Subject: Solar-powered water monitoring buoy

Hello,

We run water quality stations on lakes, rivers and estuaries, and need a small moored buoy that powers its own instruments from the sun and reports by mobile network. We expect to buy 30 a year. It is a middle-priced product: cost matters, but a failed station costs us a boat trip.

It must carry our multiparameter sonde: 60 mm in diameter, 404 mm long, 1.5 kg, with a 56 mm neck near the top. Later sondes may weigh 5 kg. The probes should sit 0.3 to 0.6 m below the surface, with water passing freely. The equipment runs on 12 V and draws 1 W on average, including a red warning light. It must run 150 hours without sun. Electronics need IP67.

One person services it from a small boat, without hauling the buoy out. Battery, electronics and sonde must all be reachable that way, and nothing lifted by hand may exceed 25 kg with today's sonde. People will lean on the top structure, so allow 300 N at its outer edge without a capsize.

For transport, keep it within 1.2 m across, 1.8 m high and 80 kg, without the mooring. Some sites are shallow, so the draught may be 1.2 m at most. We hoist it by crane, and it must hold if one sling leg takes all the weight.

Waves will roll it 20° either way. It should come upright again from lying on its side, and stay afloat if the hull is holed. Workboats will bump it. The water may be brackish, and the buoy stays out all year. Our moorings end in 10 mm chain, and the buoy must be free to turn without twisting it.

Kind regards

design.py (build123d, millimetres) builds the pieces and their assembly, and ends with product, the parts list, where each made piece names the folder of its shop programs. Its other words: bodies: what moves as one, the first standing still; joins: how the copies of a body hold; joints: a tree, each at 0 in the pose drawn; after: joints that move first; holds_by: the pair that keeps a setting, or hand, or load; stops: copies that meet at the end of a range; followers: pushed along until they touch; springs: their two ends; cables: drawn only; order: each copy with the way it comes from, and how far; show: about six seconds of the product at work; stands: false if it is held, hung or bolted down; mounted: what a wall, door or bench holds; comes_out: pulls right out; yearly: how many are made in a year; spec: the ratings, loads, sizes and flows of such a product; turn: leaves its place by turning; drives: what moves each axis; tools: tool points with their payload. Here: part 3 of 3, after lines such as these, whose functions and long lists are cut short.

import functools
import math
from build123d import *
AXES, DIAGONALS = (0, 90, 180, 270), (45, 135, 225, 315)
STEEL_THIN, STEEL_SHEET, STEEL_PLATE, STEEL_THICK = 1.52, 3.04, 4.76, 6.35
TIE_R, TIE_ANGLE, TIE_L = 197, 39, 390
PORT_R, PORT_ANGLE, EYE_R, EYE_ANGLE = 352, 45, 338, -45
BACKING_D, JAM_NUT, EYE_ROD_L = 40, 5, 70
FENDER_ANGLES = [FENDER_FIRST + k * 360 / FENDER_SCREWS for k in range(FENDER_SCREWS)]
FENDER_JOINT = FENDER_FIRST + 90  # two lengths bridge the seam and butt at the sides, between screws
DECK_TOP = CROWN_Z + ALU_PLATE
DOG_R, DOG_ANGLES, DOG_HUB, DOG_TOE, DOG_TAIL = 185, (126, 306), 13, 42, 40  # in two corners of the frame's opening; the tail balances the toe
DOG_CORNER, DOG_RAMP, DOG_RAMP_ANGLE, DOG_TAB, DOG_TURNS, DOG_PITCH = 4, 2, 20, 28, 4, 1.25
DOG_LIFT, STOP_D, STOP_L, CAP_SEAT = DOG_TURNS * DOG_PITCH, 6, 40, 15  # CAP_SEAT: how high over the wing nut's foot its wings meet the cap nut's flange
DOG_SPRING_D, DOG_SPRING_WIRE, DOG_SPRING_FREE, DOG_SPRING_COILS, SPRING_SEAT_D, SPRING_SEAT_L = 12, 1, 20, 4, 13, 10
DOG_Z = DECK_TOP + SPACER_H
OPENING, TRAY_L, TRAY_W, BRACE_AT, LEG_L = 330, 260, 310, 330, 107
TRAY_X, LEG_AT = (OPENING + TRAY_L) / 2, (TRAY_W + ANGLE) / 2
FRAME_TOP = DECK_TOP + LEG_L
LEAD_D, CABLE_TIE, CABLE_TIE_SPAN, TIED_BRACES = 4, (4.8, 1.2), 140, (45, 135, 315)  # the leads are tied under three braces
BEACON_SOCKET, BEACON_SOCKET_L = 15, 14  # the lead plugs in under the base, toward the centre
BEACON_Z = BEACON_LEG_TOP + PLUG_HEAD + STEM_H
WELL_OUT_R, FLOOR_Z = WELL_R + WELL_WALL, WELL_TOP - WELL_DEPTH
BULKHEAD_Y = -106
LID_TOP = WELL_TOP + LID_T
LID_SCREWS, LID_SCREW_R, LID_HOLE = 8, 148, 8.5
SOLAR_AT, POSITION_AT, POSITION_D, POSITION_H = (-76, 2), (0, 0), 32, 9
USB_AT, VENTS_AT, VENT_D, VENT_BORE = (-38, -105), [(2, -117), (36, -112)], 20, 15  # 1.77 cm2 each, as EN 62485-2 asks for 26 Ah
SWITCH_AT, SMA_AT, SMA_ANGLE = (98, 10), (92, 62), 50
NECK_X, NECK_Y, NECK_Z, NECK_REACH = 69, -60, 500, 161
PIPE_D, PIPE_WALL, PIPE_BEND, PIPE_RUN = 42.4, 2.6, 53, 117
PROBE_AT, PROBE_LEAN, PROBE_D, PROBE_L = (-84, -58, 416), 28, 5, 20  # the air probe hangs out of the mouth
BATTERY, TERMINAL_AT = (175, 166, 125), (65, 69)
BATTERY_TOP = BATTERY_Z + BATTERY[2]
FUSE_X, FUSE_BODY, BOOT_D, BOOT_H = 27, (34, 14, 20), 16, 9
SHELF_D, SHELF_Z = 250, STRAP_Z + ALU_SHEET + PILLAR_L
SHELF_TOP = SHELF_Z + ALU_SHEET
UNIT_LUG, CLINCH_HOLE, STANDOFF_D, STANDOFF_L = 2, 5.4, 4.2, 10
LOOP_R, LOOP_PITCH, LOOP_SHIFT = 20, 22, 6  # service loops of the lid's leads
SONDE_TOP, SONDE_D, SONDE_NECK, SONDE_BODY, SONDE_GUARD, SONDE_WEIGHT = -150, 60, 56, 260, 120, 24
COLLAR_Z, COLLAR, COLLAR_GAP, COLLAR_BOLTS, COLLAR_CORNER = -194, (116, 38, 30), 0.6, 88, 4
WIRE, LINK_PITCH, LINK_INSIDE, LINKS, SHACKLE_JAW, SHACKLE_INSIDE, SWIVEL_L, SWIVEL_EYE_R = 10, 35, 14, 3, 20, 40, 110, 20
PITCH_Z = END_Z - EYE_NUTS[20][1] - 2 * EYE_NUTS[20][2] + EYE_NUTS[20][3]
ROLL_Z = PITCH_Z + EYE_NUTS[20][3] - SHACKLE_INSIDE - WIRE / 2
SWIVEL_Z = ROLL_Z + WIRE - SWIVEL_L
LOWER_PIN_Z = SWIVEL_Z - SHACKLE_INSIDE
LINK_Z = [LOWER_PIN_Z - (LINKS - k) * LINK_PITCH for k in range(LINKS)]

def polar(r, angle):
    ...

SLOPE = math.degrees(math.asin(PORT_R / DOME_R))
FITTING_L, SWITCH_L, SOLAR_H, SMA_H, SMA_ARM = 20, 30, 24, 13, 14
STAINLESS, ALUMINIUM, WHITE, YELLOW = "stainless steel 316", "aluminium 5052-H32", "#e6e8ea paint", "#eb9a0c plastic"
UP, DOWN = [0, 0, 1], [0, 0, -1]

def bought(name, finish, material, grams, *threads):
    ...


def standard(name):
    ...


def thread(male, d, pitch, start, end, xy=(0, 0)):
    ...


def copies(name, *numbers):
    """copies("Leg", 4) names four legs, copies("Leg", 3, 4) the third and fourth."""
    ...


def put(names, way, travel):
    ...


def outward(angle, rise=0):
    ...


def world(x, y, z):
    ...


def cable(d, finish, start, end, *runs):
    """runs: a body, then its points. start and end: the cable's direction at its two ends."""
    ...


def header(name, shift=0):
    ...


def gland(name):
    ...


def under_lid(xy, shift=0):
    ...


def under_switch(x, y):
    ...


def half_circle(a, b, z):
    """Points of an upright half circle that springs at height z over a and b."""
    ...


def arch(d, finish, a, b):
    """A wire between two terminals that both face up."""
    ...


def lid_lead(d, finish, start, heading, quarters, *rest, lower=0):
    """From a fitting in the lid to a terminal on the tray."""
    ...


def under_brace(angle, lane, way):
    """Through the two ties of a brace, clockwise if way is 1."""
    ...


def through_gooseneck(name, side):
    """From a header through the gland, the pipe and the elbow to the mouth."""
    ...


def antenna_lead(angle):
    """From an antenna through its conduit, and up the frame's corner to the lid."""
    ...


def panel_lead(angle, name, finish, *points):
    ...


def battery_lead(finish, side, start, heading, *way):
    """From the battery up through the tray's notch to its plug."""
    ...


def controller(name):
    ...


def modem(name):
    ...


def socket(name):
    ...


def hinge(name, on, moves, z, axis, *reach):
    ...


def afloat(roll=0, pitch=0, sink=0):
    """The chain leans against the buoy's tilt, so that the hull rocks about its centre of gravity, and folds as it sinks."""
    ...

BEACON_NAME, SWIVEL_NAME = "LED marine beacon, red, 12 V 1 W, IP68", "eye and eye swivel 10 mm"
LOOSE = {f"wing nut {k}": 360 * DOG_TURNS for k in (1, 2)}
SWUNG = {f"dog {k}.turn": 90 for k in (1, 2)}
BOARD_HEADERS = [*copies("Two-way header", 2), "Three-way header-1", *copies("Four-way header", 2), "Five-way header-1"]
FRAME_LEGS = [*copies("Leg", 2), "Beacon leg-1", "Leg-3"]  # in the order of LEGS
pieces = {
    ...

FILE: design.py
    "Cap nut": bought("self-locking flange nut with nylon insert, EN 1663 M8", "stainless steel", STAINLESS, 8, thread(False, 8, 1.25, 0, 7)),
    "Pipe rivet": bought("blind rivet 4.8 x 12", "stainless steel", STAINLESS, 2),
    "Cable tie": {**bought("cable tie 4.8 x 200, weatherproof", "white plastic", "PA6", 1), "flexible": True},
    "Swivel body": bought(SWIVEL_NAME, "stainless steel", STAINLESS, 170),
    "Swivel eye": bought(SWIVEL_NAME, "stainless steel", STAINLESS, 120),
    **{name: bought("mooring chain 10 mm", "stainless steel", STAINLESS, 72) for name in ("Upper link", "Middle link", "Lower link")},
    # Wave washers are drawn pressed flat. Threads with no self-locking nut, jam nut or lock washer get thread locker, which is not drawn
    **{name: standard(size) for name, size in {
        "Fender screw": "ISO7380 M5x20", "Fender washer": "ISO7089 M5", "Mount screw": "ISO7380 M4x20", "Jam nut": "ISO4035 M10", "Panel washer": "ISO7089 M5",
        "Eye rod": f"ROD M10x{EYE_ROD_L}", "Eye rod nut": "ISO7040 M10", "Mooring bolt": "ISO4017 M20x25", "Anode screw": "ISO4762 M6x20",
        "Ballast bolt": "ISO4017 M10x80", "Ballast washer": "ISO7089 M10", "Ballast nut": "ISO7040 M10", "Antenna nut": "ISO4035 M12x1.5",
        "Tie rod": f"ROD M10x{TIE_L}", "Tie washer": "ISO7089 M10", "Tie nut": "ISO7040 M10", "Panel screw": "ISO4762 M5x12", "Combiner screw": "ISO4762 M4x35",
        "Ring screw": "ISO10642 M5x20", "Dowel": "ISO2338 8x30", "Dog stud": "ISO10642 M8x65", "Dog washer": "DIN137 M8", "Wing nut": "DIN315 M8", "Stop pin": f"ISO2338 {STOP_D}x{STOP_L}",
        "Collar bolt": "ISO4017 M10x100", "Collar washer": "ISO7089 M10", "Collar nut": "ISO7040 M10", "Wet connector nut": "ISO4035 M12x1.5", "Terminal bolt": "ISO4017 M5x10",
        "Tray screw": "ISO4762 M6x12", "Clinch nut": "CLINCH M4", "Unit screw": "ISO7045 M4x6", "Standoff": f"STANDOFF M3x{STANDOFF_L}", "Board screw": "ISO7045 M3x6",
        "Lid screw": "ISO7380 M6x20", "Lid washer": "ISO7089 M6", "Lid nut": "ISO4035 M16x1.5", "USB nut": "ISO4035 M20x1.5", "Foot screw": "ISO4762 M4x18", "Terminal washer": "DIN137 M5", "Shackle nut": "ISO7040 M10"}.items()},
}


def half_of(angle):
    return 1 if angle < 90 else 2


def floats(k):
    """A half float takes its rivet nuts and conduit, is foamed and plugged, and then carries an antenna and a lifting eye."""
    angle = 180 * (k - 1) + PORT_ANGLE
    normal = outward(angle, 1 / math.tan(math.radians(SLOPE)))
    return {"group": f"float {k}", "steps": [
        {"put": [f"Half float-{k}"]}, put(copies("Mount nut", 3 * k - 2, 3 * k), normal, 20),
        *[put(f"Fender nut-{i + 1}", outward(a), 25) for i, a in enumerate(FENDER_ANGLES) if half_of(a) == k],
        {"put": [f"Conduit-{k}"], "in_place": "threaded"}, {"put": [f"Foam core-{k}"], "in_place": "poured"}, put(f"Filler plug-{k}", UP, 20),
        put(f"Antenna mount-{k}", normal, 30), put(f"Mount insert-{k}", UP, 20), put(copies("Mount screw", 3 * k - 2, 3 * k), normal, 30), put(("Diversity antenna-1", "Stub antenna-1")[k - 1], UP, 20), put(f"Conduit boot-{k}", UP, 20),
        put(f"Eye sleeve-{k}", UP, 60), put(f"Eye rod-{k}", UP, 90), put(f"Backing plate-{k}", UP, 40), put(f"Jam nut-{k}", UP, 40), put(f"Lifting eye-{k}", UP, 40), put(f"Backing plate-{k + 2}", DOWN, 280), put(f"Eye rod nut-{k}", DOWN, 280)]}


def over_studs(name, rise):
    return [{"put": [f"{name}-{k + 1}"], "path": [[0, 0, rise], [0, side * 120, 0]]} for k, side in enumerate((1, -1))]


keel = [
    {"put": ["Bottom plate-1"]}, put(copies("Tie sleeve", 4), UP, 30), put("Funnel-1", DOWN, 30), put("Sonde tube-1", DOWN, 30),
    {"group": "keel end", "steps": [{"put": ["End plate-1"]}, put("Mooring bolt-1", UP, 40), put("Mooring eye-1", DOWN, 30)]}, put("@keel end", DOWN, 30),
    put("Ballast-1", [0, 1, 0], 100), put("Ballast-2", [0, -1, 0], 100), put(copies("Ballast washer", 4), DOWN, 20), put(copies("Ballast bolt", 4), DOWN, 90),
    *[{"put": [name], "path": [[0, 0, 25], [*polar(200, a), 0]]} for k, a in enumerate(DIAGONALS) for name in (f"Ballast washer-{k + 5}", f"Ballast nut-{k + 1}")],
    put("Anode-1", [-1, 0, 0], 70), put("Anode screw-1", DOWN, 30)]

frame = [
    {"put": ["Deck plate-1"]}, put(FRAME_LEGS, UP, 30), *[put(f"Cross bar-{k}", UP, 40) for k in range(1, 9)], put(copies("Side bar", 4), UP, 40), put(copies("Side bar", 5, 8), UP, 40), put(copies("Brace", 4), UP, 40),
    put("Dowel-1", UP, 130), put(copies("Stop pin", 2), DOWN, 50), put("Mounting ring-1", UP, 130), put(copies("Ring screw", 4), UP, 130), put(copies("Dog stud", 2), DOWN, 75),
    put(copies("Dog spacer", 2), UP, 130), put(copies("Dog spring", 2), UP, 130),
    {"put": ["Combiner-1"], "path": [[0, 0, 5], [100, 0, 0]]}, put(copies("Combiner screw", 2), UP, 110),
    put([*copies("Leg plug", 3), "Beacon plug-1"], UP, 30),
    *[put([f"Solar panel frame-{k}", f"Solar panel laminate-{k}"], UP, 30) for k in range(1, 5)], put(copies("Panel washer", 16), DOWN, 30), put(copies("Panel screw", 16), DOWN, 30),
    {"put": copies("Cable tie", 6), "in_place": "tied"},
    put("Beacon stem-1", UP, 40), put(["Beacon base-1", "Beacon LED ring-1", "Beacon lens-1"], UP, 30)]

tray = [
    {"put": ["Tray-1"]}, put(copies("Clinch nut", 8), DOWN, 10), put(copies("Standoff", 4), DOWN, 15), put("Grommet-1", UP, 10),
    put(["Charge controller-1", "Modem-1", "Battery socket-1", "Desiccant-1"], UP, 30), put(copies("Unit screw", 8), UP, 40),
    {"group": "logger", "steps": [{"put": ["Logger board-1"]}, put(BOARD_HEADERS, UP, 15)]}, put("@logger", UP, 40), put(copies("Board screw", 4), UP, 20)]

# The leads of beacon and air probe are drawn through pipe and elbow before these are glued
gooseneck = [
    {"put": ["Gooseneck foot-1"]}, put("Gooseneck pipe-1", UP, 40), put("Pipe rivet-1", [1, 0, 0], 15), put("Pipe rivet-2", [-1, 0, 0], 15), put("Elbow-1", [-1, 0, 0], 40), put("Air probe-1", DOWN, 20)]

# The gland is tightened on both leads while the gooseneck lies beside it; their slack is drawn out at the mouth as the foot comes down
lid = [
    {"put": ["Lid-1"]}, put(["Solar connector-1", "Isolator switch-1", "USB socket-1", "Position antenna-1", *copies("SMA bulkhead", 2), *copies("Vent", 2)], UP, 40),
    put(["Lid nut-1", "Switch nut-1", "USB nut-1", "Antenna nut-1", *copies("SMA nut", 2)], DOWN, 35), {"group": "gooseneck", "steps": gooseneck}, put("Gland-1", UP, 30), put("@gooseneck", UP, 40),
    put(copies("Seal washer", 4), DOWN, 15), put(copies("Foot screw", 4), DOWN, 25), put("Lid seal-1", DOWN, 15)]

# Terminals and caps go on at the bench, with the fuse out; the battery's plug goes in after the tray, and the fuse last
battery = [
    {"put": ["Battery-1"]}, put(["Fuse holder-1", "Ring terminal-1"], UP, 20), put(copies("Terminal washer", 2), UP, 20), put(copies("Terminal bolt", 2), UP, 20), put(copies("Terminal boot", 2), UP, 20)]

canister = [
    {"put": ["Well base-1"]}, put([*copies("Post", 4), *copies("Battery chock", 2)], UP, 20), put("Hanger-1", DOWN, 20), put("Well shell-1", UP, 130), put(copies("Guide fin", 4), DOWN, 20),
    put("Seat ring-1", UP, 100), put("Well flange-1", UP, 20), put("Seat gasket-1", DOWN, 370),
    put("Wet connector-1", DOWN, 30), put("Wet connector nut-1", UP, 360), put("Battery pad-1", UP, 360), {"group": "battery", "steps": battery}, put("@battery", UP, 360), put("Battery strap-1", UP, 260), put(copies("Pillar", 4), UP, 270),
    {"group": "tray", "steps": tray}, put("@tray", UP, 180), put(copies("Tray screw", 4), UP, 180),
    {"group": "lid", "steps": lid}, put("@lid", UP, 40), *[put(copies(f"Lid {name}", LID_SCREWS), UP, 25) for name in ("bush", "washer", "screw")],
    put("Collar half-1", DOWN, 50), {"put": ["Sonde body-1", "Sonde guard-1", "Sonde weight-1"], "path": [[0, -35, 0], [0, 0, -90]]}, {"put": ["Collar half-2"], "from": [0, -1, 0], "travel": 120},
    put(copies("Collar washer", 2), [0, -1, 0], 20), put(copies("Collar bolt", 2), [0, -1, 0], 110), put(copies("Collar washer", 3, 4), [0, 1, 0], 40), put(copies("Collar nut", 2), [0, 1, 0], 40)]


def names_in(steps):
    return [name for step in steps for name in (names_in(step["steps"]) if "group" in step else step["put"]) if not name.startswith("@")]


hull = [
    *keel, floats(1), put("@float 1", UP, 360), floats(2), put("@float 2", UP, 360),
    put("Fender-1", outward(FENDER_JOINT + 90), 520), put("Fender-2", outward(FENDER_JOINT - 90), 520),
    *[put(f"Fender {name}-{k + 1}", outward(a), 50) for k, a in enumerate(FENDER_ANGLES) for name in ("washer", "screw")],
    {"group": "frame", "steps": frame}, put("@frame", UP, 120), put(copies("Tie rod", 4), DOWN, 400),
    put(copies("Tie washer", 4), DOWN, 30), put(copies("Tie nut", 4), DOWN, 30), put(copies("Tie washer", 5, 8), UP, 140), put(copies("Tie nut", 5, 8), UP, 140)]

mooring = [
    {"put": ["Shackle-1"], "turn": {"at": world(0, 0, PITCH_Z), "axis": [1, 0, 0], "angle": 90}, "path": [[0, -6, 0], [0, 0, 1.6], [0, -90, 0]]},
    put(["Swivel body-1", "Swivel eye-1"], DOWN, 60), put("Shackle bolt-1", [0, -1, 0], 65), put("Shackle nut-1", [0, 1, 0], 25), put("Split pin-1", UP, 20),
    {"put": ["Shackle-2"], "turn": {"at": world(0, 0, SWIVEL_Z), "axis": [1, 0, 0], "angle": 90}, "path": [[0, -6, 0], [0, 0, 1.6], [0, -90, 0]]},
    put(["Upper link-1", "Middle link-1", "Lower link-1"], DOWN, 40), put("Shackle bolt-2", [0, -1, 0], 65), put("Shackle nut-2", [0, 1, 0], 25), put("Split pin-2", UP, 20)]

CLAMPS = {f"{kind} {k}": [f"{name}-{k}" for name in names] for kind, names in (("dog", ("Dog", "Dog washer")), ("wing nut", ("Wing nut",))) for k in (1, 2)}

product = {
    "name": "Solar water monitoring buoy",
    "yearly": 30,
    "pieces": pieces,
    "bodies": {
        "mooring": ["Lower link-1"], "middle link": ["Middle link-1"], "upper link": ["Upper link-1"], "lower shackle": ["Shackle-2", "Shackle bolt-2", "Shackle nut-2", "Split pin-2"],
        "swivel body": ["Swivel body-1"], "swivel eye": ["Swivel eye-1"], "upper shackle": ["Shackle-1", "Shackle bolt-1", "Shackle nut-1", "Split pin-1"],
        "hull": [*names_in(hull), *copies("Cap nut", 2)], **CLAMPS, "canister": names_in(canister)},
    "joins": [
        # TIG fillets
        *[[name, "Bottom plate-1", "weld"] for name in ("Funnel-1", *copies("Tie sleeve", 4))], ["Sonde tube-1", "Funnel-1", "weld"],
        *[[name, "End plate-1", "weld"] for name in ("Sonde tube-1", "Mooring bolt-1", "Mooring eye-1")],
        *[[name, "Deck plate-1", "weld"] for name in FRAME_LEGS],
        *[[f"Side bar-{k + side}", f"Cross bar-{k + end}", "weld"] for k in range(1, 5) for side in (0, 4) for end in (0, 4)],
        *[[name, f"Side bar-{bar}", "weld"] for names in (FRAME_LEGS, copies("Brace", 4)) for k, name in enumerate(names, 1) for bar in (k, 5 + k % 4)],
        *[[name, "Well base-1", "weld"] for name in (*copies("Post", 4), *copies("Battery chock", 2), *copies("Guide fin", 4), "Hanger-1", "Well shell-1")],
        ["Seat ring-1", "Well shell-1", "weld"], ["Well flange-1", "Well shell-1", "weld"],  # the seat ring on its upper side only; beads are not drawn
        # The filler plugs are spin-welded, and the conduits' ends are welded in with hot air
        *[[f"{name}-{k}", f"Half float-{k}", "weld"] for name in ("Filler plug", "Conduit") for k in (1, 2)],
        *[[f"Fender nut-{k + 1}", f"Half float-{half_of(a)}", "crimp"] for k, a in enumerate(FENDER_ANGLES)],
        *[[f"Mount nut-{k + 1}", f"Half float-{k // 3 + 1}", "crimp"] for k in range(6)],
        *[[name, "Gooseneck pipe-1", "crimp"] for name in copies("Pipe rivet", 2)],
        *[[f"Cable tie-{k + 1}", f"Brace-{DIAGONALS.index(TIED_BRACES[k // 2]) + 1}", "tie"] for k in range(6)],
        # The leg plugs grip by ribs, and the knurled inserts are melted in; both are drawn smooth
        *[[f"Leg plug-{k}", f"Leg-{k}", "press"] for k in (1, 2, 3)], ["Beacon plug-1", "Beacon leg-1", "press"],
        *[[name, "Deck plate-1", "press"] for name in ("Dowel-1", *copies("Stop pin", 2))], *[[f"Mount insert-{k}", f"Antenna mount-{k}", "press"] for k in (1, 2)],
        *[[name, "Tray-1", "press"] for name in (*copies("Clinch nut", 8), *copies("Standoff", 4))],
        *[[f"Terminal boot-{k}", f"Terminal bolt-{k}", "press"] for k in (1, 2)],
        *[[f"Conduit boot-{k}", f"Conduit-{k}", "press"] for k in (1, 2)],
        *[[name, "Logger board-1", "solder"] for name in BOARD_HEADERS],
        # Antenna mounts and rivet nuts are also bedded in sealant, which holds nothing and is not listed
        ["Fender-1", "Fender-2", "glue"], ["Seat gasket-1", "Seat ring-1", "glue"], ["Gooseneck pipe-1", "Gooseneck foot-1", "glue"], ["Elbow-1", "Gooseneck pipe-1", "glue"], ["Battery pad-1", "Well base-1", "glue"]],
    "joints": [
        hinge("drift x", "mooring", "middle link", LINK_Z[1], [0, 1, 0], 45),
        hinge("drift y", "middle link", "upper link", LINK_Z[2], [1, 0, 0], 45),
        hinge("lower shackle", "upper link", "lower shackle", LOWER_PIN_Z, [0, 1, 0], 70),
        hinge("swivel swing", "lower shackle", "swivel body", SWIVEL_Z, [1, 0, 0], 45),
        {"name": "yaw", "type": "hinge", "on": "swivel body", "moves": "swivel eye", "at": world(0, 0, SWIVEL_Z + SWIVEL_L / 2), "axis": UP, "holds_by": "load"},
        hinge("roll", "swivel eye", "upper shackle", ROLL_Z, [0, 1, 0], 60),
        hinge("pitch", "upper shackle", "hull", PITCH_Z, [1, 0, 0], 117, 124),
        *[{"name": f"wing nut {k + 1}", "type": "screw", "pitch": DOG_PITCH, "on": "hull", "moves": f"wing nut {k + 1}", "at": world(*polar(DOG_R, a), DOG_Z), "axis": UP, "range": [0, 360 * DOG_TURNS]} for k, a in enumerate(DOG_ANGLES)],
        # Loosening a wing nut lets its dog rise and drags it open; tightening drags it shut against the pin
        *[{"name": f"dog {k + 1}", "type": "turn-slide", "on": "hull", "moves": f"dog {k + 1}", "at": world(*polar(DOG_R, a), DOG_Z), "axis": UP, "range": {"slide": [0, DOG_LIFT], "turn": [0, 90]},
           "after": {f"wing nut {k + 1}": 360 * DOG_TURNS}, "holds_by": [f"Wing nut-{k + 1}", f"Dog washer-{k + 1}"]} for k, a in enumerate(DOG_ANGLES)],
        {"name": "sonde lift", "type": "slide", "on": "hull", "moves": "canister", "at": world(0, 0, DECK_TOP), "axis": UP, "range": [0, 850], "comes_out": True, "after": {**LOOSE, **SWUNG}, "holds_by": "hand"}],
    "followers": [{"joint": f"dog {k}.slide", "between": [f"Dog washer-{k}", f"Wing nut-{k}"], "toward": 1} for k in (1, 2)],
    "springs": [{"copy": f"Dog spring-{k + 1}", "from": ["hull", world(*polar(DOG_R, a), DOG_Z - SPRING_SEAT_L)], "to": [f"dog {k + 1}", world(*polar(DOG_R, a), DOG_Z)]} for k, a in enumerate(DOG_ANGLES)],
    "drives": [],  # waves, current and a hand move every axis
    "tools": [{"on": "Hanger-1", "at": world(0, 0, COLLAR_Z), "payload_kg": 5}],  # the collar carries the sonde
    "stops": [
        {"joint": "sonde lift", "at": 0, "between": ["Seat gasket-1", "Mounting ring-1"]},
        *[{"joint": f"wing nut {k}", "at": 360 * DOG_TURNS, "between": [f"Wing nut-{k}", f"Cap nut-{k}"]} for k in (1, 2)],
        *[{"joint": f"dog {k}.turn", "at": angle, "between": [f"Dog-{k}", f"Stop pin-{k}"]} for k in (1, 2) for angle in (0, 90)]],
    # Solar rail, 18 V 2.3 A: four panels, the combiner's diodes, the arched lead, the lid's connector, one pole of the isolator, the charge controller.
    # Battery rail, 12 V 26 Ah: the 7.5 A fuse on the plus post, the keyed plug on the tray, the isolator's other pole, the controller; minus runs from the plug straight to it.
    # Load rail, 12 V 0.6 A at most, cut off at 11.5 V: from the controller to the logger's J1, behind which a diode clamps it.
    # The logger feeds and reads the sonde (J2) and the modem (J3), switches the beacon (J4), reads the air probe (J6) and serves the USB socket (J5).
    # A suppressor at J2 clamps the RS-485 pair, which leaves the well for the sonde. The logger terminates the pair and biases it while it is idle.
    # The modem takes three coaxial leads: stub antenna, diversity antenna and position antenna.
    # Nothing is driven, so the isolator is the only stop; it parts panels and battery from the controller together.
    # The wires of the three rails inside the well are single cores; the leads of panels, beacon, probe, sonde, modem and USB socket have several.
    # The solar, antenna and beacon leads are unplugged before the canister is lifted; they are drawn plugged in throughout
    # Each antenna's bare lead goes down through insert and conduit, and turns freely while the antenna is screwed home.
    # Then the boot is shrunk on and the SMA plug crimped on; the order has no step for leads
    "cables": [
        panel_lead(0, "right", "black rubber", (330, -30, 246), (322, -22, 208), (305, -60, 182), (275, -98, 168), (242, -88, 164)),
        panel_lead(90, "rear", "black rubber", (30, 330, 246), (24, 316, 212), (60, 312, 204), (125, 326, 220), *under_brace(45, 1, 1), (306, 160, 223), (300, 128, 210), (256, 96, 194), (214, 76, 172)),
        panel_lead(180, "left", "black rubber", (-330, 20, 246), (-328, -60, 238), (-324, -115, 232), (-317, -142, 210), (-300, -148, 172), (-272, -120, 152), (-268, -30, 152), (-300, 70, 190), (-322, 140, 221),
                   *under_brace(135, 0, 1), (-110, 354, 222), (0, 372, 218), (110, 354, 222), *under_brace(45, 0, 1), (312, 165, 225), (324, 128, 208), (292, 94, 178), (244, 80, 164)),
        panel_lead(270, "front", "white rubber", (-34, -330, 238), (-27, -330, 188), (-22, -330, 160), (-18, -330, 152), (-8, -330, 147), (2, -329, 152), (6, -329, 160), (14, -329, 186), (45, -336, 214), (125, -338, 222), *under_brace(315, 0, -1), (308, -162, 224), (306, -132, 212), (266, -118, 192), (224, -96, 170)),
        cable(7, "black rubber", UP, [0, 1, 0], "canister", (*SOLAR_AT, LID_TOP + SOLAR_H), (-64, -8, 326), (-21, -32, 353), (17, -66, 344), (46, -98, 314), (80, -118, 280), (118, -128, 268), "hull", (142, -130, 232), (164, -122, 196), (192, -98, 170), gland("out")),
        antenna_lead(0), antenna_lead(180),
        cable(4, "grey rubber", UP, UP, "canister", *through_gooseneck("beacon", -1), (-103, -71, 396), (-110, -82, 366), "hull", (-125, -107, 354), (-140, -132, 366), (-147, -143, 396), (-148, -145, 460), (BEACON_SOCKET - LEG_AT, BEACON_SOCKET - LEG_AT, BEACON_Z - BEACON_SOCKET_L)),
        cable(3, "white rubber", UP, [math.tan(math.radians(PROBE_LEAN)), 0, -1], "canister", *through_gooseneck("air", 1), PROBE_AT),
        cable(3, "red rubber", DOWN, UP, "canister", under_lid(SOLAR_AT, -3), (-72, 16, 216), (-40, 46, 224), (40, 50, 228), (76, 36, 218), (92, 22, 210), under_switch(0, 6)),
        lid_lead(3, "red rubber", under_switch(0, -6), 180, 8, (20, -8, 146), (-20, 8, 150), (-56, 24, 146), controller("solar+"), lower=2 * LOOP_SHIFT),
        lid_lead(3, "black rubber", under_lid(SOLAR_AT, 3), 180, 7, controller("solar-"), lower=LOOP_SHIFT),
        battery_lead("red rubber", 1, (FUSE_X - TERMINAL_AT[0], TERMINAL_AT[1], BATTERY_TOP + FUSE_BODY[2] + 1), UP, (FUSE_X - TERMINAL_AT[0], TERMINAL_AT[1], SHELF_TOP)),
        battery_lead("black rubber", -1, (TERMINAL_AT[0] - 20, TERMINAL_AT[1], BATTERY_TOP + 4.5), [-1, 0, 0], (14, 76, BATTERY_TOP + 8), (-10, 86, SHELF_Z - 26), (-18, 88, SHELF_TOP)),
        lid_lead(3, "red rubber", under_switch(-6, 0), 180, 8, (20, 40, 160), (-34, 50, 160), (-66, 54, 142), socket("plus")),

        lid_lead(3, "red rubber", under_switch(6, 0), 180, 8, (20, 32, 152), (-30, 34, 154), controller("battery+"), lower=LOOP_SHIFT),
        arch(3, "black rubber", socket("minus"), controller("battery-")),
        arch(2, "red rubber", controller("load+"), header("supply", -1.25)), arch(2, "black rubber", controller("load-"), header("supply", 1.25)),
        arch(4, "grey rubber", header("modem"), modem("bus")),
        lid_lead(4, "grey rubber", under_lid(USB_AT), 0, 9, (4, -40, 142), header("service")),
        lid_lead(3, "black rubber", under_lid(POSITION_AT), 0, 8, modem("position")),
        lid_lead(3, "black rubber", under_lid(SMA_AT), 135, 6, modem("diversity")),
        lid_lead(3, "black rubber", under_lid((-SMA_AT[0], -SMA_AT[1])), 315, 9, (10, -36, 160), (36, 4, 150), modem("mobile")),
        cable(4, "blue rubber", UP, DOWN, "canister", (0, BULKHEAD_Y, FLOOR_Z - STEEL_SHEET + 14), (0, BULKHEAD_Y, SHELF_TOP + 15), *half_circle((0, BULKHEAD_Y), header("sonde"), SHELF_TOP + 26), header("sonde")),
        cable(6, "black rubber", [1, 0, 0], [-1, 0, 0], "canister", (22, 0, SONDE_TOP + 18), (62, -53, SONDE_TOP + 24), (22, BULKHEAD_Y, FLOOR_Z - STEEL_SHEET - 18))],
    "order": [*hull, {"group": "canister", "steps": canister}, put("@canister", UP, 850), *over_studs("Dog", 40), *over_studs("Dog washer", 35), *over_studs("Wing nut", 34), *over_studs("Cap nut", 15), *mooring],
    "show": [
        {"light": True, "move": afloat(roll=10), "seconds": 0.7}, {"move": afloat(roll=-10), "seconds": 0.9}, {"move": afloat(pitch=10), "seconds": 0.7}, {"move": afloat(sink=30), "seconds": 0.6},
        {"move": afloat(), "seconds": 0.5}, {"move": {"yaw": 360}, "seconds": 1.6}, {"move": LOOSE, "seconds": 0.5}, {"move": SWUNG, "seconds": 0.3},
        {"move": {"sonde lift": 840}, "seconds": 1.3}],
    "stands": False,
    "mounted": ["Lower link-1"],
    # The buoy is hoisted on a two-leg bridle whose legs lean inward by about 30 degrees, and so pass inside the braces.
    # A hand leans on an arm's tip from a boat, and the canister is lifted by the gooseneck with three times its weight.
    "spec": {"size": [1000, 1000, None], "grams": 76000, "volts": 12, "watts": 1, "ip": 67, "run_hours": 150,
             "loads": [*[{"on": eye, "newtons": 650, "way": UP} for eye in copies("Lifting eye", 2)],
                       {"on": "Cross bar-5", "newtons": 300, "way": DOWN, "at": world(TRAY_X + TRAY_L / 2, 0, FRAME_TOP)},
                       {"on": "Gooseneck pipe-1", "newtons": 630, "way": UP, "at": world(0, NECK_Y, NECK_Z - PIPE_D / 2)}]},
}
